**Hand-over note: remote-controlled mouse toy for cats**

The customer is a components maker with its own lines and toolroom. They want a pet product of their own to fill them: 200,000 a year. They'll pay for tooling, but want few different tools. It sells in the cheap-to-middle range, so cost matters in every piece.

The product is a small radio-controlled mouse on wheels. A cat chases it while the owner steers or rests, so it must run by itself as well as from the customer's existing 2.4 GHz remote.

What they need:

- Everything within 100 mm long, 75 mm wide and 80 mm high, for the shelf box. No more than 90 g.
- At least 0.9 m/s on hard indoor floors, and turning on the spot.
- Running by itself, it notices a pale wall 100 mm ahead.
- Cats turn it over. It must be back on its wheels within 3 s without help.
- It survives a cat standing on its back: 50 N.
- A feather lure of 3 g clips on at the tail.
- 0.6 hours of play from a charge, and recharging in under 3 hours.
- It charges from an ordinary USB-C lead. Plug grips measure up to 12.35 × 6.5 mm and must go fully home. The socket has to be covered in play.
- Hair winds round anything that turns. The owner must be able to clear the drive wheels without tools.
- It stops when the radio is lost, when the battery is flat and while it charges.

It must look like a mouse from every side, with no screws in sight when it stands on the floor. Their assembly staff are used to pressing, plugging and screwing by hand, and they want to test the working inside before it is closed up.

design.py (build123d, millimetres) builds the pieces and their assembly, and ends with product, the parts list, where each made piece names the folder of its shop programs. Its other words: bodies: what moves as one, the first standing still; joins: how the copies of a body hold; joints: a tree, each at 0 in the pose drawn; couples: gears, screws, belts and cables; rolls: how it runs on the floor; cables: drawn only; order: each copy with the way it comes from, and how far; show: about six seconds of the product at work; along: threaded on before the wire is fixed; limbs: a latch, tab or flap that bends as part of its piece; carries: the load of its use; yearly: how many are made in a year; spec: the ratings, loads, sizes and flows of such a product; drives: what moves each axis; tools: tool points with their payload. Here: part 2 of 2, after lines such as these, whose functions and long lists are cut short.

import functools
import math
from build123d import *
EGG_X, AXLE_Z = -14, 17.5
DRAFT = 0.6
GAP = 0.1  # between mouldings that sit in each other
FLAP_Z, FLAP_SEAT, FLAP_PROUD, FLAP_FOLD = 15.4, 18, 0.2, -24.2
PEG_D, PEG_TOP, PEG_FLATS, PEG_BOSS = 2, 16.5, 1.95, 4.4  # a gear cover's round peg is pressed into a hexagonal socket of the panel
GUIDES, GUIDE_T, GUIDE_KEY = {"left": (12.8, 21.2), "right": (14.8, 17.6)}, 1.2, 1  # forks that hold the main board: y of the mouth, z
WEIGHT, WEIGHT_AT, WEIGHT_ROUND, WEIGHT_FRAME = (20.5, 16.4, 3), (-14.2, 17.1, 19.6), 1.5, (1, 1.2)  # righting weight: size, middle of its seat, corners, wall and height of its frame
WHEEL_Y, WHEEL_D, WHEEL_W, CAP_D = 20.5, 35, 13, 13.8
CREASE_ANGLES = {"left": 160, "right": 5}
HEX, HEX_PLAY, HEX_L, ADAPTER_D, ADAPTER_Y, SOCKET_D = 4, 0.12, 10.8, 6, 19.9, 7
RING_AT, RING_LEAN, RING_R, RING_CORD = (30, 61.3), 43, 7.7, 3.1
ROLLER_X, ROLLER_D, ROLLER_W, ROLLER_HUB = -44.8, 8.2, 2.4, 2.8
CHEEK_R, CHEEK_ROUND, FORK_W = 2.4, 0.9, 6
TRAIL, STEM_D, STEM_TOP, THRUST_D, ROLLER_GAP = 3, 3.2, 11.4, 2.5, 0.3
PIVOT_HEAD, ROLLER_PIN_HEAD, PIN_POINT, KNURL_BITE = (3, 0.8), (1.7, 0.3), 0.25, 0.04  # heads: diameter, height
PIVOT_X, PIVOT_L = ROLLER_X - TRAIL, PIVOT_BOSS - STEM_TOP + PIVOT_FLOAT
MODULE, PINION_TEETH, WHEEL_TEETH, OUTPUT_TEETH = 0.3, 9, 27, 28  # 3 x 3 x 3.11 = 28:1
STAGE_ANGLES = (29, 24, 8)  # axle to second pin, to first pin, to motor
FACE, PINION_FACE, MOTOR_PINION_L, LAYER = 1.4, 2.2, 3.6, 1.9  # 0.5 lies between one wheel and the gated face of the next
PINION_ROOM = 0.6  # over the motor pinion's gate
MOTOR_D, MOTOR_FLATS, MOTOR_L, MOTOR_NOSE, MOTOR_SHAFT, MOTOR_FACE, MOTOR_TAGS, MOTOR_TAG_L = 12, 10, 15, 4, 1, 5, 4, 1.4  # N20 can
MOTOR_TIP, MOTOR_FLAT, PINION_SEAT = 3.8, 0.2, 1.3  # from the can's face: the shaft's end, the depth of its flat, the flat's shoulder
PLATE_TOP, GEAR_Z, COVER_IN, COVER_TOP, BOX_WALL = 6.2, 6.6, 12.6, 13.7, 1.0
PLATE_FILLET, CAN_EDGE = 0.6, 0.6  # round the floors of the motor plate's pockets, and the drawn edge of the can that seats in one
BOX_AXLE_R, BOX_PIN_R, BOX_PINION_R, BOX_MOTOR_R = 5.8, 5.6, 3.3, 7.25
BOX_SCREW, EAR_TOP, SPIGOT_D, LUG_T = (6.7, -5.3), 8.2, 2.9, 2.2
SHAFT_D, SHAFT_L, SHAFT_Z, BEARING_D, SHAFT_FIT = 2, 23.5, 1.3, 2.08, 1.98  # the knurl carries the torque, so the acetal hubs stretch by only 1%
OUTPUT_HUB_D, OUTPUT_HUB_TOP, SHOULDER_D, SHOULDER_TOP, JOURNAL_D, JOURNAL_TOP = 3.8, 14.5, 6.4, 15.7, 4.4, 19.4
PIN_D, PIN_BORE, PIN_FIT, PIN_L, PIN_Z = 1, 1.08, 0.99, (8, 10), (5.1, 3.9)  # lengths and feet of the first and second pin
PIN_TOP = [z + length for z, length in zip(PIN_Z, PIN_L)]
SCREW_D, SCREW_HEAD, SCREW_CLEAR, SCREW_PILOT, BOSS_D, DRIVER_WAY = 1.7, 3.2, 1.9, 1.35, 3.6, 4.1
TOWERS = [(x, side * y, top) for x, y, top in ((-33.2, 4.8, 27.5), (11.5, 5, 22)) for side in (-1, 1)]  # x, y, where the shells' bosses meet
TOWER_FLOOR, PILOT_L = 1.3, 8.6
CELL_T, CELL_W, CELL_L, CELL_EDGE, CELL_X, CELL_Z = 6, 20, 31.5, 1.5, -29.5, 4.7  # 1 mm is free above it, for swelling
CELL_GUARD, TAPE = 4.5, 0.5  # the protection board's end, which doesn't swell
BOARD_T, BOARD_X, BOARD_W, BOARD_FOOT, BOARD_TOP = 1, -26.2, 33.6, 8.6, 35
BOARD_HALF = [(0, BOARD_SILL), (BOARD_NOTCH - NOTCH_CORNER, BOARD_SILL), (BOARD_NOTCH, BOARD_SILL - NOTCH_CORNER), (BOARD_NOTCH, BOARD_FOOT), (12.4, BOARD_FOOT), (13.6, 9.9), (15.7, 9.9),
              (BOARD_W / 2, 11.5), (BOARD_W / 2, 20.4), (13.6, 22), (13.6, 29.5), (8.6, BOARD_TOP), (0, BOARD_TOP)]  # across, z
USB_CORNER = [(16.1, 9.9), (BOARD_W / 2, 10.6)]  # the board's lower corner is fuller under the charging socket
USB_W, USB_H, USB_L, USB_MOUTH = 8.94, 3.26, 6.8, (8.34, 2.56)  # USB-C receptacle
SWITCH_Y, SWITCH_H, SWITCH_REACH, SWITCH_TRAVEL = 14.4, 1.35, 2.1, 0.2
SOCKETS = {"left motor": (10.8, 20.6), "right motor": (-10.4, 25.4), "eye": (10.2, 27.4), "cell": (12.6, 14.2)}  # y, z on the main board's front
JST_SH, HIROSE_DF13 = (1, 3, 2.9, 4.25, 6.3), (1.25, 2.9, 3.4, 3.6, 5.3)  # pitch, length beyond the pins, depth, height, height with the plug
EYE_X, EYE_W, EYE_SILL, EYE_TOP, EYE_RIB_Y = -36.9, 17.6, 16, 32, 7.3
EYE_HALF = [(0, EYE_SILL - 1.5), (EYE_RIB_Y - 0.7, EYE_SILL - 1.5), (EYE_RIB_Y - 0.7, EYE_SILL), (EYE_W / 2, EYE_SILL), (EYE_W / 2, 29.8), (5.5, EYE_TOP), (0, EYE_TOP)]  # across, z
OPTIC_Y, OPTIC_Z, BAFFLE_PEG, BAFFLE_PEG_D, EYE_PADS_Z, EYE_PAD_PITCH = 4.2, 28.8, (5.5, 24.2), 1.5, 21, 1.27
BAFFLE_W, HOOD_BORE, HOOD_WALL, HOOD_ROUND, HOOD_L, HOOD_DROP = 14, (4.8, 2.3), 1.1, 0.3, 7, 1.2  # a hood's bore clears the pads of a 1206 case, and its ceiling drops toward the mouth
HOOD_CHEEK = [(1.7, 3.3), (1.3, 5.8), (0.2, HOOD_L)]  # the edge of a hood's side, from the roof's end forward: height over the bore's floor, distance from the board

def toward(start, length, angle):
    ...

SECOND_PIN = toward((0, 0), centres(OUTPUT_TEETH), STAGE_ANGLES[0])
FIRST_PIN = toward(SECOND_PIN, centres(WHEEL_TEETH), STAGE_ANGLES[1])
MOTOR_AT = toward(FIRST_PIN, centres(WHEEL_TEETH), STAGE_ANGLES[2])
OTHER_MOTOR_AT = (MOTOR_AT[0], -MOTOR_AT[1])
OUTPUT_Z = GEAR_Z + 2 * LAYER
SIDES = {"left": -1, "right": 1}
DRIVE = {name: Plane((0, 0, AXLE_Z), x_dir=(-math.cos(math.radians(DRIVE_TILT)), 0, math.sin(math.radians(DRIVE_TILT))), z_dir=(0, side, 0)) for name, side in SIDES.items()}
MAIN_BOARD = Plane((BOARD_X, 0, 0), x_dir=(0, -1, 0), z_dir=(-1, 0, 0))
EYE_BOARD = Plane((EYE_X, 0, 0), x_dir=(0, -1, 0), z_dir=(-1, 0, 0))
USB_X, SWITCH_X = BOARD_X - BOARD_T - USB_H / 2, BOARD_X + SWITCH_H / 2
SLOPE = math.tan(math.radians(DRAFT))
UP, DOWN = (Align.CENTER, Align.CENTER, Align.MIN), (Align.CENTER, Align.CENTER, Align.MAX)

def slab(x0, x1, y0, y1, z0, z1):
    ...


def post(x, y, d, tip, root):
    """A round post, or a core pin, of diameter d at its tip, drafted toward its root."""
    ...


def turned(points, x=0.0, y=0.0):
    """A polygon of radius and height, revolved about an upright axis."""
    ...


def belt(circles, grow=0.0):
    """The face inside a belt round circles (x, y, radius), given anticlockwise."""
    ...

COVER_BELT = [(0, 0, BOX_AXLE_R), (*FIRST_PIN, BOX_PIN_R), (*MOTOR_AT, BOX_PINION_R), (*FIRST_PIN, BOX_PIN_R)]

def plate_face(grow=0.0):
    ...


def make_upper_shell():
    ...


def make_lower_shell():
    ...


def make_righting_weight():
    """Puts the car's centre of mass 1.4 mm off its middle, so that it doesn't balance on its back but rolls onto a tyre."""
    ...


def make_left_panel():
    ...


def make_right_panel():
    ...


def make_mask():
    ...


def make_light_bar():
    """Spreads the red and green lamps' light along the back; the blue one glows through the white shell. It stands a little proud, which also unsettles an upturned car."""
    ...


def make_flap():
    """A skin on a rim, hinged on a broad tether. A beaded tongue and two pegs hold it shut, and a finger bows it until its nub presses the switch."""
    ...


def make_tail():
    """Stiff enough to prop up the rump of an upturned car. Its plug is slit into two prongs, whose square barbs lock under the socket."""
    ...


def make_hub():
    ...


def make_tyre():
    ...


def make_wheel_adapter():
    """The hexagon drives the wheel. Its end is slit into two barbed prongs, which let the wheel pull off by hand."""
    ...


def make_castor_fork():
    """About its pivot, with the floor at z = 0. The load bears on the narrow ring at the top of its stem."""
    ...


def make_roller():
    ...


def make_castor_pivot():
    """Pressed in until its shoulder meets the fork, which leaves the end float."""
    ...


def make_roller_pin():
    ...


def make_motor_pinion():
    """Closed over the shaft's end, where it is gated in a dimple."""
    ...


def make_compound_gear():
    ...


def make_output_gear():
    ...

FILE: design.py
def make_half_shaft():
    # Knurled under the output gear and the wheel adapter, but drawn smooth
    with BuildPart() as shaft:
        Cylinder(SHAFT_D / 2, SHAFT_L, align=UP)
        chamfer(shaft.edges().filter_by(GeomType.CIRCLE), 0.2)
    return shaft.part


def can_face(at, grow):
    with BuildSketch() as can:
        with Locations(at):
            Circle(MOTOR_D / 2 + grow)
            Rectangle(2 * MOTOR_D, MOTOR_FLATS + 2 * grow, mode=Mode.INTERSECT)
    return can.face()


def plate_pocket(face):
    with BuildPart() as pocket:
        extrude(face, MOTOR_FACE, taper=DRAFT)
        fillet(pocket.edges().group_by(Axis.Z)[-1], PLATE_FILLET)
    return pocket.part


def plate_boss(at, d, tip):
    """Stands on a pocket's floor, with a fillet round its root."""
    with BuildPart() as boss:
        add(post(*at, d, tip, MOTOR_FACE))
        with Locations((*at, MOTOR_FACE)):
            Cylinder(d / 2 + 2 * PLATE_FILLET, GAP, align=UP)
        fillet(boss.edges().filter_by(GeomType.CIRCLE).group_by(Axis.Z)[1].sort_by(SortBy.RADIUS)[0], PLATE_FILLET)
    return boss.part


def make_motor_plate():
    """Two, back to back, hold both motors: each by the nose in one plate and by the can in the other."""
    pilot = (BOX_SCREW[0], -BOX_SCREW[1])
    with BuildPart() as plate:
        extrude(plate_face(), PLATE_TOP, taper=DRAFT)
        for face in (belt([(0, 0, BOX_AXLE_R - 1.2), (2.8, -5.2, 1.1), (5.8, 0, 1.1), (2.8, 5.2, 1.1)]), belt([(4, 0, 1.25), (9.3, 0, 1.1)]), can_face(MOTOR_AT, 0.1)):
            add(plate_pocket(face), mode=Mode.SUBTRACT)
        add([plate_boss((0, 0), JOURNAL_D, 0.1), plate_boss(SECOND_PIN, 2.9, PIN_Z[1] - 1.2)])
        extrude(can_face(OTHER_MOTOR_AT, 0.1), PLATE_TOP, taper=DRAFT, mode=Mode.SUBTRACT)
        add([post(*FIRST_PIN, 2.6, GEAR_Z - GAP, PLATE_TOP), post(*pilot, SPIGOT_D, -1, 0)])
        add([post(*toward(SECOND_PIN, 1.8, STAGE_ANGLES[1] + angle), 1.2, GEAR_Z + LAYER - GAP, PLATE_TOP) for angle in (80, 180, 280)])  # lift the second gear clear of the first
        with Locations((*MOTOR_AT, PLATE_TOP)):
            Hole(MOTOR_NOSE / 2 + 0.02, 2)
        with Locations((*FIRST_PIN, GEAR_Z)):
            Hole(PIN_FIT / 2, GEAR_Z - MOTOR_FACE + 0.05)
        with Locations((*SECOND_PIN, PIN_Z[1])):
            Cylinder(PIN_FIT / 2, PIN_L[1], align=UP, mode=Mode.SUBTRACT)
        add(turned([(0, SHAFT_Z - GAP), (BEARING_D / 2, SHAFT_Z - GAP), (BEARING_D / 2, PLATE_TOP - 0.5), (BEARING_D / 2 + 0.4, PLATE_TOP), (0, PLATE_TOP)]), mode=Mode.SUBTRACT)
        with Locations(Plane((*BOX_SCREW, 0), z_dir=(0, 0, -1))):
            CounterBoreHole(SCREW_CLEAR / 2, SPIGOT_D / 2 + 0.06, 1.1, PLATE_TOP + 0.1)
        with Locations((*pilot, -1)):
            Cylinder(SCREW_PILOT / 2, PLATE_TOP, align=UP, mode=Mode.SUBTRACT)
    return plate.part


def cover_lug():
    """Reaches over the rear end of the other side's motor."""
    x, y = OTHER_MOTOR_AT
    return x - 2.8, x + 0.4, y + 3.2, MOTOR_AT[1] - BOX_PINION_R + 0.5


def make_gear_cover():
    lug_z = MOTOR_L - MOTOR_FACE + GAP
    with BuildPart() as cover:
        extrude(Pos(0, 0, PLATE_TOP) * belt(COVER_BELT), COVER_TOP - PLATE_TOP, taper=DRAFT)
        extrude(Pos(0, 0, PLATE_TOP) * belt([(*BOX_SCREW, 2.2), (7, 2, 2.5), (0, 0, BOX_AXLE_R - 0.4)]), EAR_TOP - PLATE_TOP)
        add(slab(*cover_lug(), lug_z, lug_z + LUG_T))
        add([post(0, 0, SHOULDER_D, SHOULDER_TOP, COVER_TOP), post(0, 0, JOURNAL_D - 0.08, JOURNAL_TOP, SHOULDER_TOP), post(*SECOND_PIN, 3, PIN_TOP[1] + 1, COVER_TOP), post(*FIRST_PIN, 3, PIN_TOP[0] + 1, COVER_TOP)])
        chamfer(cover.edges().group_by(Axis.Z)[-1], 0.3)
        add(turned([(0, COVER_TOP), (PEG_D / 2, COVER_TOP), (PEG_D / 2, PEG_TOP - 0.4), (PEG_D / 2 - 0.3, PEG_TOP), (0, PEG_TOP)], *FIRST_PIN))  # holds and clocks the panel
        extrude(Pos(0, 0, PLATE_TOP) * belt(COVER_BELT, -BOX_WALL), COVER_IN - PLATE_TOP, taper=DRAFT, mode=Mode.SUBTRACT)
        gear_top = GEAR_Z + FACE + PINION_FACE + GAP
        add([post(*FIRST_PIN, 2.8, gear_top, COVER_IN), post(*SECOND_PIN, 2.05, gear_top + LAYER, COVER_IN)])
        add(post(*MOTOR_AT, 1.9, MOTOR_FACE + PINION_SEAT + MOTOR_PINION_L + PINION_ROOM, COVER_IN))  # keeps the pinion on its flat
        for at, z in zip((FIRST_PIN, SECOND_PIN), PIN_TOP):
            with Locations((*at, z + 0.05)):
                Cylinder(PIN_D / 2 + 0.02, 4, align=DOWN, mode=Mode.SUBTRACT)
        hub_r, seat = OUTPUT_HUB_D / 2 + 0.3, OUTPUT_HUB_TOP + GAP
        add(turned([(0, COVER_IN), (hub_r, COVER_IN), (hub_r, seat), (BEARING_D / 2 + 0.3, seat), (BEARING_D / 2, seat + 0.3), (BEARING_D / 2, JOURNAL_TOP), (0, JOURNAL_TOP)]), mode=Mode.SUBTRACT)
        with Locations((*BOX_SCREW, EAR_TOP)):
            Hole(SCREW_CLEAR / 2, 2)
    return cover.part


def make_motor_can():
    with BuildPart() as can:
        extrude(can_face((0, 0), 0), -MOTOR_L)
        fillet(can.edges().group_by(Axis.Z)[-1], CAN_EDGE)
        Cylinder(MOTOR_NOSE / 2, 1, align=UP)
        with Locations((0, 0, -MOTOR_L)):
            Cylinder(2.4, 1, align=DOWN)
            with Locations((-MOTOR_TAGS, 0), (MOTOR_TAGS, 0)):
                Box(0.3, 1.2, MOTOR_TAG_L, align=DOWN)
        with Locations((0, 0, 1)):
            Hole(MOTOR_SHAFT / 2 + 0.03, MOTOR_L)
    return can.part


def make_motor_shaft():
    with BuildPart() as shaft:
        with Locations((0, 0, MOTOR_TIP)):
            Cylinder(MOTOR_SHAFT / 2, MOTOR_L + 2.7, align=DOWN)
        chamfer(shaft.edges().group_by(Axis.Z)[-1], 0.1)
        add(slab(MOTOR_SHAFT / 2 - MOTOR_FLAT, 1, -1, 1, PINION_SEAT, MOTOR_TIP), mode=Mode.SUBTRACT)
    return shaft.part


def make_pin(length):
    with BuildPart() as pin:
        Cylinder(PIN_D / 2, length, align=UP)
        chamfer(pin.edges().filter_by(GeomType.CIRCLE), 0.1)
    return pin.part


def make_screw(length):
    # Thread-forming, pan head, PH0; the thread is drawn smooth
    with BuildPart() as screw:
        add(turned([(0, -length), (0.15, -length), (SCREW_D / 2, 1.36 - length), (SCREW_D / 2, 0), (SCREW_HEAD / 2, 0), (SCREW_HEAD / 2, 0.8), (1.1, 1.4), (0, 1.4)]))
        with BuildSketch(Plane.XY.offset(1.4)):
            Rectangle(1.7, 0.45)
            Rectangle(0.45, 1.7)
        extrude(amount=-0.9, mode=Mode.SUBTRACT)
    return screw.part


# ---------------------------------------------------------------- electrics

def board_outline(half):
    return half[1:-1] + [(-x, y) for x, y in half[-2:0:-1]]


MAIN_OUTLINE = board_outline(BOARD_HALF)
MAIN_OUTLINE[5:7] = USB_CORNER
MAIN_OUTLINE[-7:-7] = [(deep - BOARD_W / 2, GUIDES["right"][1] + way * (GUIDE_T / 2 + flare)) for deep, way, flare in ((0, 1, 0.6), (GUIDE_KEY, 1, GAP), (GUIDE_KEY, -1, GAP), (0, -1, 0.6))]  # keys on the right panel's fork


def make_main_board():
    with BuildPart() as board:
        with BuildSketch():
            Polygon(*MAIN_OUTLINE, align=None)
        extrude(amount=BOARD_T)
    return board.part


def make_infrared_board():
    with BuildPart() as board:
        with BuildSketch():
            Polygon(*board_outline(EYE_HALF), align=None)
            with Locations(*[(side * BAFFLE_PEG[0], BAFFLE_PEG[1]) for side in SIDES.values()]):
                Circle(BAFFLE_PEG_D / 2, mode=Mode.SUBTRACT)
        extrude(amount=BOARD_T)
    return board.part


def hood_form(grow):
    """The bores of the baffle's hoods, larger by grow all round. Their roofs and mouths fall away under the mask and its ledge."""
    wide, high = HOOD_BORE
    floor = OPTIC_Z - high / 2
    with BuildPart() as form:
        for side in SIDES.values():
            for z, drop in ((0, 0), (HOOD_L, HOOD_DROP)):
                with BuildSketch(Plane((side * OPTIC_Y, floor + z * SLOPE + (high - drop) / 2, z))):
                    RectangleRounded(wide + 2 * (grow - z * SLOPE), high - drop + 2 * grow, HOOD_ROUND + grow)
            loft(ruled=True)
        with BuildSketch(Plane.YZ):
            Polygon((EYE_TOP, HOOD_CHEEK[0][1]), (EYE_TOP, HOOD_L), *((floor + h, z) for h, z in HOOD_CHEEK[::-1]), align=None)
        extrude(amount=EYE_W / 2, both=True, mode=Mode.SUBTRACT)
    return form.solids()


def make_baffle():
    """On the infrared board's face: a black hood round the emitter and another round the receiver. Both reach up to the mask, so that no light passes between them by way of the white shell."""
    with BuildPart() as baffle:
        add(slab(-BAFFLE_W / 2, BAFFLE_W / 2, BAFFLE_PEG[1] - 1.5, OPTIC_Z, 0, 1))
        add(hood_form(HOOD_WALL))
        add(hood_form(0), mode=Mode.SUBTRACT)
        for side in SIDES.values():
            add(turned([(0, 0), (BAFFLE_PEG_D / 2 - GAP, 0), (BAFFLE_PEG_D / 2 - GAP - 0.01, -BOARD_T), (BAFFLE_PEG_D / 2 - 0.25, -BOARD_T - 0.4), (0, -BOARD_T - 0.4)], side * BAFFLE_PEG[0], BAFFLE_PEG[1]))
    return baffle.part


def make_cell():
    # Its whole envelope, with the seals and the taped protection board
    with BuildPart() as cell:
        add(slab(0, CELL_L, -CELL_W / 2, CELL_W / 2, 0, CELL_T))
        fillet(cell.edges().filter_by(Axis.X), CELL_EDGE)
        fillet(cell.faces().filter_by(Axis.X).edges(), 0.7)
    return cell.part


def make_foam_tape():
    with BuildPart() as tape:
        with BuildSketch():
            RectangleRounded(CELL_L - CELL_GUARD - 3, 11, 1)
        extrude(amount=TAPE)
    return tape.part


def make_usb_socket():
    """Mouth at z = 0, toward +z."""
    with BuildPart() as socket:
        with BuildSketch():
            SlotOverall(USB_W, USB_H)
        extrude(amount=-USB_L)
        with BuildSketch():
            SlotOverall(*USB_MOUTH)
        extrude(amount=-6.2, mode=Mode.SUBTRACT)
        with Locations((0, 0, -1.7)):
            Box(6.7, 0.7, 4.6, align=DOWN)
    return socket.part


def make_switch_body():
    """Lies on z = 0; the plunger points to +y."""
    with BuildPart() as body:
        Box(3.5, 2.9, SWITCH_H, align=UP)
        add(slab(-0.9, 0.9, 0.6 - SWITCH_TRAVEL, 2, 0.15, SWITCH_H - 0.15), mode=Mode.SUBTRACT)
    return body.part


def make_switch_plunger():
    with BuildPart() as plunger:
        add(slab(-0.85, 0.85, 0.6, SWITCH_REACH, 0.2, SWITCH_H - 0.2))
    return plunger.part


def make_socket(ways, pitch, ends, deep, high, mated):
    # A top-entry header, keyed by a slot in one wall; drawn without its contacts
    with BuildPart() as socket:
        Box((ways - 1) * pitch + ends, deep, high, align=UP)
        with Locations((0, 0, 1)):
            Box((ways - 1) * pitch + ends - 1, deep - 1, high, align=UP, mode=Mode.SUBTRACT)
            with Locations((0, deep / 2)):
                Box(1, 1.2, high, align=UP, mode=Mode.SUBTRACT)
    return socket.part


def make_plug(ways, pitch, ends, deep, high, mated):
    with BuildPart() as plug:
        with Locations((0, 0, 1)):
            Box((ways - 1) * pitch + ends - 0.98, deep - 0.98, high - 1, align=UP)
            with Locations((0, deep / 2 - 0.35)):
                Box(0.9, 0.6, high - 1, align=UP)
        with Locations((0, 0, high)):
            Box((ways - 1) * pitch + ends, deep - 0.4, mated - high, align=UP)
    return plug.part


def meshing(angle, line, count, driven_count):
    """The angle of a gear that meshes with one that stands at angle, and lies from it in the direction line."""
    return line + 180 + 180 / driven_count - (angle - line) * count / driven_count


SECOND_ANGLE = meshing(0, STAGE_ANGLES[0], OUTPUT_TEETH, PINION_TEETH)
FIRST_ANGLE = meshing(SECOND_ANGLE, STAGE_ANGLES[1], WHEEL_TEETH, PINION_TEETH)
PINION_ANGLE = meshing(FIRST_ANGLE, STAGE_ANGLES[2], WHEEL_TEETH, PINION_TEETH)


def in_drive(at, z, angle=0.0):
    """That place in the left and in the right drive."""
    return [plane.location * Location((*at, z), (0, 0, angle)) for plane in DRIVE.values()]


def on_axle(y):
    return [Plane((0, side * y, AXLE_Z), x_dir=(-side, 0, 0), z_dir=(0, side, 0)).location * Rot(0, 0, CREASE_ANGLES[name]) for name, side in SIDES.items()]


def on_board(name):
    y, z = SOCKETS[name]
    return MAIN_BOARD.location * Location((-y, z, BOARD_T), (0, 0, 90))


if __name__ == "__main__":
    plate, cover, can, rotor, pinion, gear, output = make_motor_plate(), make_gear_cover(), make_motor_can(), make_motor_shaft(), make_motor_pinion(), make_compound_gear(), make_output_gear()
    shaft, adapter, hub, tyre, long_screw, screw = make_half_shaft(), make_wheel_adapter(), make_hub(), make_tyre(), make_screw(12), make_screw(6)
    first_pin, second_pin = (make_pin(length) for length in PIN_L)
    motor_socket, motor_plug = make_socket(2, *JST_SH), make_plug(2, *JST_SH)
    switch_at = Plane((BOARD_X, -SWITCH_Y, FLAP_Z), x_dir=(0, 0, 1), z_dir=(1, 0, 0)).location
    assembly = Compound(children=[
        Location() * make_lower_shell(),  # Lower shell-1
        Location() * make_upper_shell(),  # Upper shell-1
        Location() * make_left_panel(),  # Left panel-1
        Location() * make_right_panel(),  # Right panel-1
        Location(WEIGHT_AT, (90, 0, 0)) * make_righting_weight(),  # Righting weight-1
        Location() * make_mask(),  # Mask-1
        Location() * make_light_bar(),  # Light bar-1
        Location() * make_flap(),  # Flap-1
        Location() * make_tail(),  # Tail-1
        *[place * tyre for place in on_axle(WHEEL_Y)],  # Tyre
        *[place * hub for place in on_axle(WHEEL_Y)],  # Hub
        *[place * adapter for place in on_axle(ADAPTER_Y)],  # Wheel adapter
        *[place * shaft for place in on_axle(SHAFT_Z)],  # Half shaft
        *[place * plate for place in in_drive((0, 0), 0)],  # Motor plate
        *[place * cover for place in in_drive((0, 0), 0)],  # Gear cover
        *[place * can for place in in_drive(MOTOR_AT, MOTOR_FACE)],  # Motor can
        *[place * rotor for place in in_drive(MOTOR_AT, MOTOR_FACE, PINION_ANGLE)],  # Motor shaft
        *[place * pinion for place in in_drive(MOTOR_AT, MOTOR_FACE + PINION_SEAT, PINION_ANGLE)],  # Motor pinion
        *[place * gear for place in in_drive(FIRST_PIN, GEAR_Z, FIRST_ANGLE) + in_drive(SECOND_PIN, GEAR_Z + LAYER, SECOND_ANGLE)],  # Compound gear
        *[place * output for place in in_drive((0, 0), OUTPUT_Z)],  # Output gear
        *[place * first_pin for place in in_drive(FIRST_PIN, PIN_Z[0])],  # First gear pin
        *[place * second_pin for place in in_drive(SECOND_PIN, PIN_Z[1])],  # Second gear pin
        *[place * long_screw for place in in_drive(BOX_SCREW, EAR_TOP)],  # Gearbox screw
        *[Location((x, y, top - TOWER_FLOOR), (180, 0, 0)) * screw for x, y, top in TOWERS],  # Shell screw
        Location((PIVOT_X, 0, 0)) * make_castor_fork(),  # Castor fork-1
        Location((PIVOT_X, 0, STEM_TOP - GAP + PIVOT_L)) * make_castor_pivot(),  # Castor pivot-1
        Location((ROLLER_X, 0, ROLLER_D / 2), (90, 0, 0)) * make_roller(),  # Roller-1
        Location((ROLLER_X, ROLLER_PIN_HEAD[1] - FORK_W / 2, ROLLER_D / 2), (90, 0, 0)) * make_roller_pin(),  # Roller pin-1
        Location((CELL_X + (CELL_L + CELL_GUARD) / 2, 0, CELL_Z - TAPE)) * make_foam_tape(),  # Foam tape-1
        Location((CELL_X, 0, CELL_Z)) * make_cell(),  # Cell-1
        MAIN_BOARD.location * make_main_board(),  # Main board-1
        Plane((USB_X, -FLAP_SEAT, FLAP_Z), x_dir=(0, 0, 1), z_dir=(0, -1, 0)).location * make_usb_socket(),  # Charging socket-1
        switch_at * make_switch_body(),  # Switch body-1
        switch_at * make_switch_plunger(),  # Switch plunger-1
        *[on_board(f"{name} motor") * motor_socket for name in SIDES],  # Motor socket
        *[on_board(f"{name} motor") * motor_plug for name in SIDES],  # Motor plug
        on_board("eye") * make_socket(4, *JST_SH),  # Sensor socket-1
        on_board("eye") * make_plug(4, *JST_SH),  # Sensor plug-1
        on_board("cell") * make_socket(2, *HIROSE_DF13),  # Cell socket-1
        on_board("cell") * make_plug(2, *HIROSE_DF13),  # Cell plug-1
        EYE_BOARD.location * make_infrared_board(),  # Infrared board-1
        EYE_BOARD.offset(BOARD_T).location * make_baffle(),  # Baffle-1
    ])


def wire(d, colour, corners):
    """A lead inside the body, bent round its corners at a little over three diameters."""
    corners = [Vector(*p) for p in corners]
    ways = [(b - a).normalized() for a, b in zip(corners, corners[1:])]
    through = [(corners[0], ways[0])]
    for corner, before, after in zip(corners[1:], ways, ways[1:]):
        reach = 3.1 * d * math.tan(math.radians(before.get_angle(after)) / 2)
        through += [(corner - before * reach, before), (corner + after * reach, after)]
    through.append((corners[-1], ways[-1]))
    return {"d": d, "finish": f"{colour} plastic", "through": [["body", [round(v, 2) for v in at], [round(v, 3) for v in way]] for at, way in through]}


def plug_pin(name, k, ways, series):
    """Where lead k, counted from below, leaves a plug on the main board."""
    y, z = SOCKETS[name]
    return BOARD_X - BOARD_T - series[-1], y, z + (k - (ways - 1) / 2) * series[0]


def motor_leads(name, rise):
    """From the plug, round the board's edge, to the tags on the motor's rear end. The left motor's pair runs inside the righting weight."""
    leads, lane, inside = [], -SIDES[name] * (COVER_TOP + 0.7), WEIGHT_AT[1] - WEIGHT[2] - 0.7
    for k, colour in enumerate(("black", "red")):
        x, y, z = plug_pin(f"{name} motor", k, 2, JST_SH)
        tag = DRIVE[name].from_local_coords((MOTOR_AT[0] + (2 * k - 1) * MOTOR_TAGS, MOTOR_AT[1], MOTOR_FACE - MOTOR_L - MOTOR_TAG_L))
        run = [(BOARD_X - 0.2, lane, z + rise), (BOARD_X + 2, inside, z + rise), (tag.X, inside, z + k * rise)] if name == "left" else [(tag.X, lane, z + rise)]
        leads.append(wire(0.6, colour, [(x, y, z), (x - 2.1, y, z), (x - 2.1, lane, z + rise), *run, tuple(tag)]))
    return leads


def cell_lead(k, colour):
    x, y, z = plug_pin("cell", k, 2, HIROSE_DF13)
    lane, low, turn = CELL_W / 2 - 1.2, CELL_Z + 4.2 - 0.9 * k, x - 2.6 - 0.8 * k
    return wire(0.8, colour, [(x, y, z), (turn, y, z), (turn, lane, low), (CELL_X, lane, low)])


def eye_lead(k, colour):
    x, y, z = plug_pin("eye", k, 4, JST_SH)
    pad, ahead = (1.5 - k) * EYE_PAD_PITCH, EYE_X - 3.1 - 0.7 * k
    return wire(0.5, colour, [(x, y, z), (x - 2 - 0.4 * k, y, z), (ahead, y, EYE_PADS_Z), (ahead, pad, EYE_PADS_Z), (EYE_X - BOARD_T, pad, EYE_PADS_Z)])


MOTOR = "brushed DC motor N20, 3.7 V, 22000 rpm free, 0.5 A and 0.72 mN m at stall, 1 mm shaft with a flat, with 100 nF across its tags and 30 AWG leads"
SWITCH = "side-push tactile switch EVQP7A, 3.5 x 2.9, 2.2 N, 50 mA"
RATIO = (WHEEL_TEETH / PINION_TEETH) ** 2 * OUTPUT_TEETH / PINION_TEETH
WINDING, BRIDGE, SHUNT = 7.4, 0.8, 0.47  # ohms in each motor's circuit
WHEEL_TORQUE = 0.00072 / 0.5 * RATIO * 0.73  # N m an ampere, through three moulded stages
RATED_AMPS, PEAK_AMPS = 0.14, 3.7 / (WINDING + BRIDGE + SHUNT)


def made(folder, material, finish, **more):
    return {"folder": folder, "material": material, "finish": finish, **more}


def side_of(k, name):
    """The bodies, joints, gear pairs and joins of one drive."""
    plane, first, second = DRIVE[name], f"Compound gear-{k}", f"Compound gear-{k + 2}"
    hinge = lambda part, at: {"name": f"{name} {part}", "type": "hinge", "on": "body", "moves": f"{name} {part}", "at": list(plane.from_local_coords((*at, GEAR_Z))), "axis": [0, -1, 0]}
    pair = lambda follows, drive, count, between: {"follows": f"{name} {follows}", "drive": f"{name} {drive}", "ratio": -count / PINION_TEETH, "between": between}
    return {
        "bodies": {f"{name} wheel": [f"{piece}-{k}" for piece in ("Tyre", "Hub", "Wheel adapter", "Half shaft", "Output gear")], f"{name} second gear": [second], f"{name} first gear": [first],
                   f"{name} motor": [f"Motor shaft-{k}", f"Motor pinion-{k}"]},
        "joints": [hinge("wheel", (0, 0)), hinge("second gear", SECOND_PIN), hinge("first gear", FIRST_PIN), hinge("motor", MOTOR_AT)],
        "couples": [pair("second gear", "wheel", OUTPUT_TEETH, [second, f"Output gear-{k}"]), pair("first gear", "second gear", WHEEL_TEETH, [first, second]), pair("motor", "first gear", WHEEL_TEETH, [f"Motor pinion-{k}", first])],
        # The pinion is driven by its flat and the gear pins are trapped at both ends, so their light press only locates them; a plug holds by its friction lock
        "joins": [[f"{a}-{k}", f"{b}-{k}", "press"] for a, b in (("Wheel adapter", "Half shaft"), ("Output gear", "Half shaft"), ("Motor pinion", "Motor shaft"), ("First gear pin", "Motor plate"), ("Second gear pin", "Motor plate"), ("Motor plug", "Motor socket"))]
        + [[f"Hub-{k}", f"Wheel adapter-{k}", "snap"], [f"Tyre-{k}", f"Hub-{k}", "snap"], [f"{name.capitalize()} panel-1", f"Gear cover-{k}", "press"], [f"Motor socket-{k}", "Main board-1", "solder"]],
    }


def put(copies, way=None, travel=0):
    return {"put": copies if isinstance(copies, list) else [copies], **({"from": list(way), "travel": travel} if way else {})}


def drive_steps(k, side):
    out = (0, side, 0)
    return [put([f"First gear pin-{k}", f"Second gear pin-{k}"], out, 20), put(f"Compound gear-{k}", out, 20), put(f"Compound gear-{k + 2}", out, 20), put(f"@shaft {k}", out, 30), put(f"Gear cover-{k}", out, 35), put(f"Gearbox screw-{k}", out, 25)]


HALVES = [side_of(k, name) for k, name in enumerate(SIDES, 1)]
LEFT, RIGHT, TOP, BOTTOM, FRONT, REAR = (0, -1, 0), (0, 1, 0), (0, 0, 1), (0, 0, -1), (-1, 0, 0), (1, 0, 0)

product = {
    "name": "Remote control mouse car for cats",
    "yearly": 200000,
    "pieces": {
        "Lower shell": made("lower_shell", "ABS", "white plastic"),
        "Upper shell": made("upper_shell", "ABS", "white plastic"),
        "Left panel": made("left_panel", "ABS", "#77797a plastic"),
        "Right panel": made("right_panel", "ABS", "#77797a plastic"),
        "Righting weight": made("righting_weight", "steel DC01", "zinc steel"),
        "Mask": made("mask", "PC", "#1c1c1c plastic"),  # a black grade that passes infrared
        "Light bar": made("light_bar", "PC", "#ffb400 plastic"),  # translucent
        "Flap": made("flap", "silicone", "#e8600f plastic"),  # 70 Shore A
        "Tail": made("tail", "TPU", "#8b8d8e plastic"),  # 60 Shore D, modulus about 200 MPa
        "Tyre": made("tyre", "silicone", "#e8600f plastic"),  # 50 Shore A
        "Hub": made("hub", "ABS", "#dcdcdc plastic"),
        "Wheel adapter": made("wheel_adapter", "acetal (POM)", "white plastic"),
        "Half shaft": made("half_shaft", "bolt steel 23MnB4", "nickel"),
        "Motor plate": made("motor_plate", "acetal (POM)", "#55585c plastic"),
        "Gear cover": made("gear_cover", "acetal (POM)", "#55585c plastic"),
        "Motor can": {"bought": MOTOR, "material": "steel", "finish": "nickel", "grams": 5.1},
        "Motor shaft": {"bought": MOTOR, "material": "steel", "finish": "steel", "grams": 0.12},
        "Motor pinion": made("motor_pinion", "PA6", "white plastic"),
        "Compound gear": made("compound_gear", "PA6", "white plastic"),
        "Output gear": made("output_gear", "acetal (POM)", "white plastic"),
        "First gear pin": {"bought": "ISO2338 1x8"},
        "Second gear pin": {"bought": "ISO2338 1x10"},

        "Gearbox screw": {"bought": "TAPPING 1.7x12"},
        "Shell screw": {"bought": "TAPPING 1.7x6"},
        "Castor fork": made("castor_fork", "acetal (POM)", "#a4a6a7 plastic"),
        "Castor pivot": made("castor_pivot", "bolt steel 23MnB4", "nickel"),  # hardened and tempered to class 10.9
        "Roller": made("roller", "acetal (POM)", "#a4a6a7 plastic"),
        "Roller pin": made("roller_pin", "bolt steel 23MnB4", "nickel"),  # hardened and tempered to class 10.9
        "Foam tape": made("foam_tape", "foam", "black plastic"),
        "Cell": {"bought": "lithium polymer pouch cell 602030, 3.7 V, 300 mAh, 5 C, with protection board and leads", "material": "foil pouch, lithium polymer", "finish": "silver foil", "grams": 7.9},
        "Main board": made("main_board", "FR4", "green plastic"),
        "Charging socket": {"bought": "USB-C receptacle GCT USB4125, 6 pins, 5 V 3 A", "material": "stainless steel", "finish": "nickel", "grams": 0.6},
        "Switch body": {"bought": SWITCH, "material": "nylon", "finish": "nickel", "grams": 0.03},
        "Switch plunger": {"bought": SWITCH, "material": "nylon", "finish": "black plastic", "grams": 0.01},
        "Motor socket": {"bought": "JST SH header BM02B-SRSS-TB, 2 ways, 1 A", "material": "nylon", "finish": "#eee6d2 plastic", "grams": 0.06},
        "Motor plug": {"bought": "JST SH plug SHR-02V-S-B, 2 ways, 1 A", "material": "nylon", "finish": "white plastic", "grams": 0.04},
        "Sensor socket": {"bought": "JST SH header BM04B-SRSS-TB, 4 ways, 1 A", "material": "nylon", "finish": "#eee6d2 plastic", "grams": 0.1},
        "Sensor plug": {"bought": "JST SH plug SHR-04V-S-B, 4 ways, 1 A", "material": "nylon", "finish": "white plastic", "grams": 0.07},
        "Cell socket": {"bought": "Hirose header DF13-2P-1.25DSA, 2 ways, 2 A with 28 AWG", "material": "nylon", "finish": "#eee6d2 plastic", "grams": 0.08},
        "Cell plug": {"bought": "Hirose plug DF13-2S-1.25C, 2 ways, 2 A with 28 AWG", "material": "nylon", "finish": "white plastic", "grams": 0.05},
        "Infrared board": made("infrared_board", "FR4", "green plastic"),  # supplied with its leads soldered on
        "Baffle": made("baffle", "ABS", "black plastic"),
    },
    "bodies": {"body": ["Lower shell-1"], **HALVES[0]["bodies"], **HALVES[1]["bodies"], "castor": ["Castor fork-1", "Castor pivot-1", "Roller pin-1"], "roller": ["Roller-1"], "button": ["Switch plunger-1"]},
    # The foam tape's glue is its own adhesive, and the flap's pegs grip the charging socket by their squeeze
    "joins": HALVES[0]["joins"] + HALVES[1]["joins"] + [
        ["Mask-1", "Upper shell-1", "glue"], ["Light bar-1", "Upper shell-1", "glue"], ["Tail-1", "Upper shell-1", "snap"], ["Flap-1", "Left panel-1", "snap"], ["Righting weight-1", "Right panel-1", "glue"],
        ["Castor pivot-1", "Castor fork-1", "press"], ["Roller pin-1", "Castor fork-1", "press"], ["Foam tape-1", "Lower shell-1", "glue"], ["Cell-1", "Foam tape-1", "glue"],
        *[[f"{part}-1", "Main board-1", "solder"] for part in ("Charging socket", "Switch body", "Sensor socket", "Cell socket")],
        ["Sensor plug-1", "Sensor socket-1", "press"], ["Cell plug-1", "Cell socket-1", "press"], ["Baffle-1", "Infrared board-1", "glue"]],
    "joints": HALVES[0]["joints"] + HALVES[1]["joints"] + [
        {"name": "castor", "type": "hinge", "on": "body", "moves": "castor", "at": [PIVOT_X, 0, STEM_TOP], "axis": [0, 0, 1]},
        {"name": "roller", "type": "hinge", "on": "castor", "moves": "roller", "at": [ROLLER_X, 0, ROLLER_D / 2], "axis": [0, -1, 0]},
        {"name": "button", "type": "slide", "on": "body", "moves": "button", "at": [SWITCH_X, -SWITCH_Y, FLAP_Z], "axis": [0, 1, 0], "range": [0, SWITCH_TRAVEL]}],
    "limbs": [{"name": "flap", "of": "Flap-1", "box": [[-34, -22, 9], [FLAP_FOLD, -15, 22]], "at": [FLAP_FOLD, -FLAP_SEAT - 1.5, FLAP_Z], "axis": [0, 0, 1], "range": [0, 100]}],
    "couples": HALVES[0]["couples"] + HALVES[1]["couples"],
    # At the wheel: 4.1 mN m rated, and 12.6 at stall. At 0.12 A the motors reach 16000 rpm, which is 1.05 m/s
    # The controller holds starts to 0.09 A a motor, read at each shunt, and stops in reverse to 0.04 A, which keeps the nose down
    # Only righting takes the peak: when the accelerometer finds the car upturned, both wheels run to and fro in bursts of 0.4 to 1 s
    "drives": [{"joint": f"{name} wheel", "by": [f"Motor can-{k}", f"Motor shaft-{k}"], "rated": round(RATED_AMPS * WHEEL_TORQUE, 4), "peak": round(PEAK_AMPS * WHEEL_TORQUE, 4), "speed": round(16000 * 6 / RATIO), "brake": False}
               for k, name in enumerate(SIDES, 1)],
    "tools": [{"on": "Tail-1", "at": [RING_AT[0], 0, RING_AT[1]], "payload_kg": 0.003}],
    "carries": [{"on": ["Upper shell-1"], "newtons": 50}],  # a cat's whole weight
    "rolls": {"along": list(FRONT), "wheels": [["left wheel", "Tyre-1"], ["right wheel", "Tyre-2"], ["roller", "Roller-1"]]},
    # VBUS: 5 V from the USB-C socket, 0.15 A into the MCP73831 charger; two dividers tell the controller that the lead is in, and that the cell is full
    # VBAT: 3.7 V from the protected cell, rated 1.5 A, by two 28 AWG leads to J1; 0.35 A running, 0.95 A with both motors stalled
    # +3V0: MCP1700 from VBAT, 0.06 A, for the nRF52810 controller and radio, the accelerometer and the infrared board
    # Left and right motor: a bridge each of two NTA4151P and two DMG1012T (0.63 A), switched by a 74LVC2G04; 0.43 A at stall, by 30 AWG pairs from J3 and J4
    # Braking: with both inputs low a bridge shorts its motor; the controller brakes before it reverses, and shortens the drive's pulses gradually, so that a stop in reverse keeps to 0.04 A
    # Stall: each shunt reaches an analogue input; after 2 s over 0.3 A the controller stops both motors, which have then warmed by about 1 K
    # Infrared board: supply, send, echo and ground by four 32 AWG leads from J5; the amplified echo, about 0.02 V from a pale wall at 150 mm, reaches analogue input AIN4
    # Button: SW1 on the main board; the controller then brakes in the same way and holds all bridge inputs low, which cuts both drives, as it does on lost radio, a flat cell and charging
    # Each lead comes with its plug crimped on and is cut 15 mm longer than drawn, so that its plug can be pulled, and the slack lies in the nose
    "cables": [*motor_leads("left", 3.3), *motor_leads("right", 0), cell_lead(0, "black"), cell_lead(1, "red"), *(eye_lead(k, colour) for k, colour in enumerate(("black", "yellow", "white", "red")))],
    "order": [
        *[{"group": f"motor {k}", "steps": [put([f"Motor can-{k}", f"Motor shaft-{k}"]), put(f"Motor pinion-{k}", (0, side, 0), 10)]} for k, side in enumerate(SIDES.values(), 1)],
        *[{"group": f"shaft {k}", "steps": [put(f"Half shaft-{k}"), put(f"Output gear-{k}", (0, -side, 0), 20)]} for k, side in enumerate(SIDES.values(), 1)],
        {"group": "board", "steps": [put("Main board-1"), put(["Charging socket-1", "Motor socket-1", "Motor socket-2", "Sensor socket-1", "Cell socket-1"], FRONT, 10), put(["Switch body-1", "Switch plunger-1"], REAR, 10)]},
        # The flap is folded open while the board slides in, and pressed shut afterwards
        {"group": "left flank", "steps": [put("Left panel-1"), put("Flap-1", LEFT, 10)]},
        {"group": "right flank", "steps": [put("Right panel-1"), put("Righting weight-1", LEFT, 15)]},
        # The panels, pressed onto the gear covers' pegs, hold the main board between their forks, so the core is lifted and lowered as one
        {"group": "core", "steps": [put("Motor plate-1"), put("Motor plate-2", RIGHT, 10), put("@motor 1", RIGHT, 30), put("@motor 2", LEFT, 30), *drive_steps(1, -1), *drive_steps(2, 1),
                                    put("@left flank", LEFT, 25), put("@board", RIGHT, 45), put("@right flank", RIGHT, 25), put(["Motor plug-1", "Motor plug-2"], FRONT, 25)]},
        {"group": "fork", "steps": [put("Castor fork-1"), put("Roller-1", BOTTOM, 12), put("Roller pin-1", LEFT, 10)]},
        {"group": "eye", "steps": [put("Infrared board-1"), put("Baffle-1", FRONT, 10)]},
        {"group": "lid", "steps": [put("Upper shell-1"), put("Mask-1", TOP, 25), put("Light bar-1", BOTTOM, 30)]},
        put("Lower shell-1"), put("@fork", BOTTOM, 20), put("Castor pivot-1", TOP, 20), put("Foam tape-1", TOP, 30), put("Cell-1", TOP, 30), put("@core", TOP, 40), put("@eye", TOP, 30),
        put("Sensor plug-1", FRONT, 20), {"put": ["Cell plug-1"], "path": [[-5.5, 0, 0], [0, 0, 30]]}, put("@lid", TOP, 40),
        put([f"Shell screw-{k}" for k in range(1, 5)], BOTTOM, 35), put("Tail-1", TOP, 20),
        *[step for k, side in enumerate(SIDES.values(), 1) for step in (
            put(f"Wheel adapter-{k}", (0, side, 0), 15), {"group": f"wheel {k}", "steps": [put(f"Hub-{k}"), put(f"Tyre-{k}", (0, side, 0), 20)]}, put(f"@wheel {k}", (0, side, 0), 20))],
    ],
    "show": [{"light": True, "seconds": 0.5}, {"move": {"roll": 160}, "seconds": 1.3}, {"move": {"roll": 140, "castor": 180}, "seconds": 0.6}, {"move": {"roll": 40}, "seconds": 1.1},
             {"move": {"roll": 60, "castor": 0}, "seconds": 0.6}, {"move": {"roll": 300}, "seconds": 1.9}],
    "spec": {"size": [None, 67, None], "grams": 78, "volts": 3.7, "watts": 1.5, "run_hours": 0.6},
}
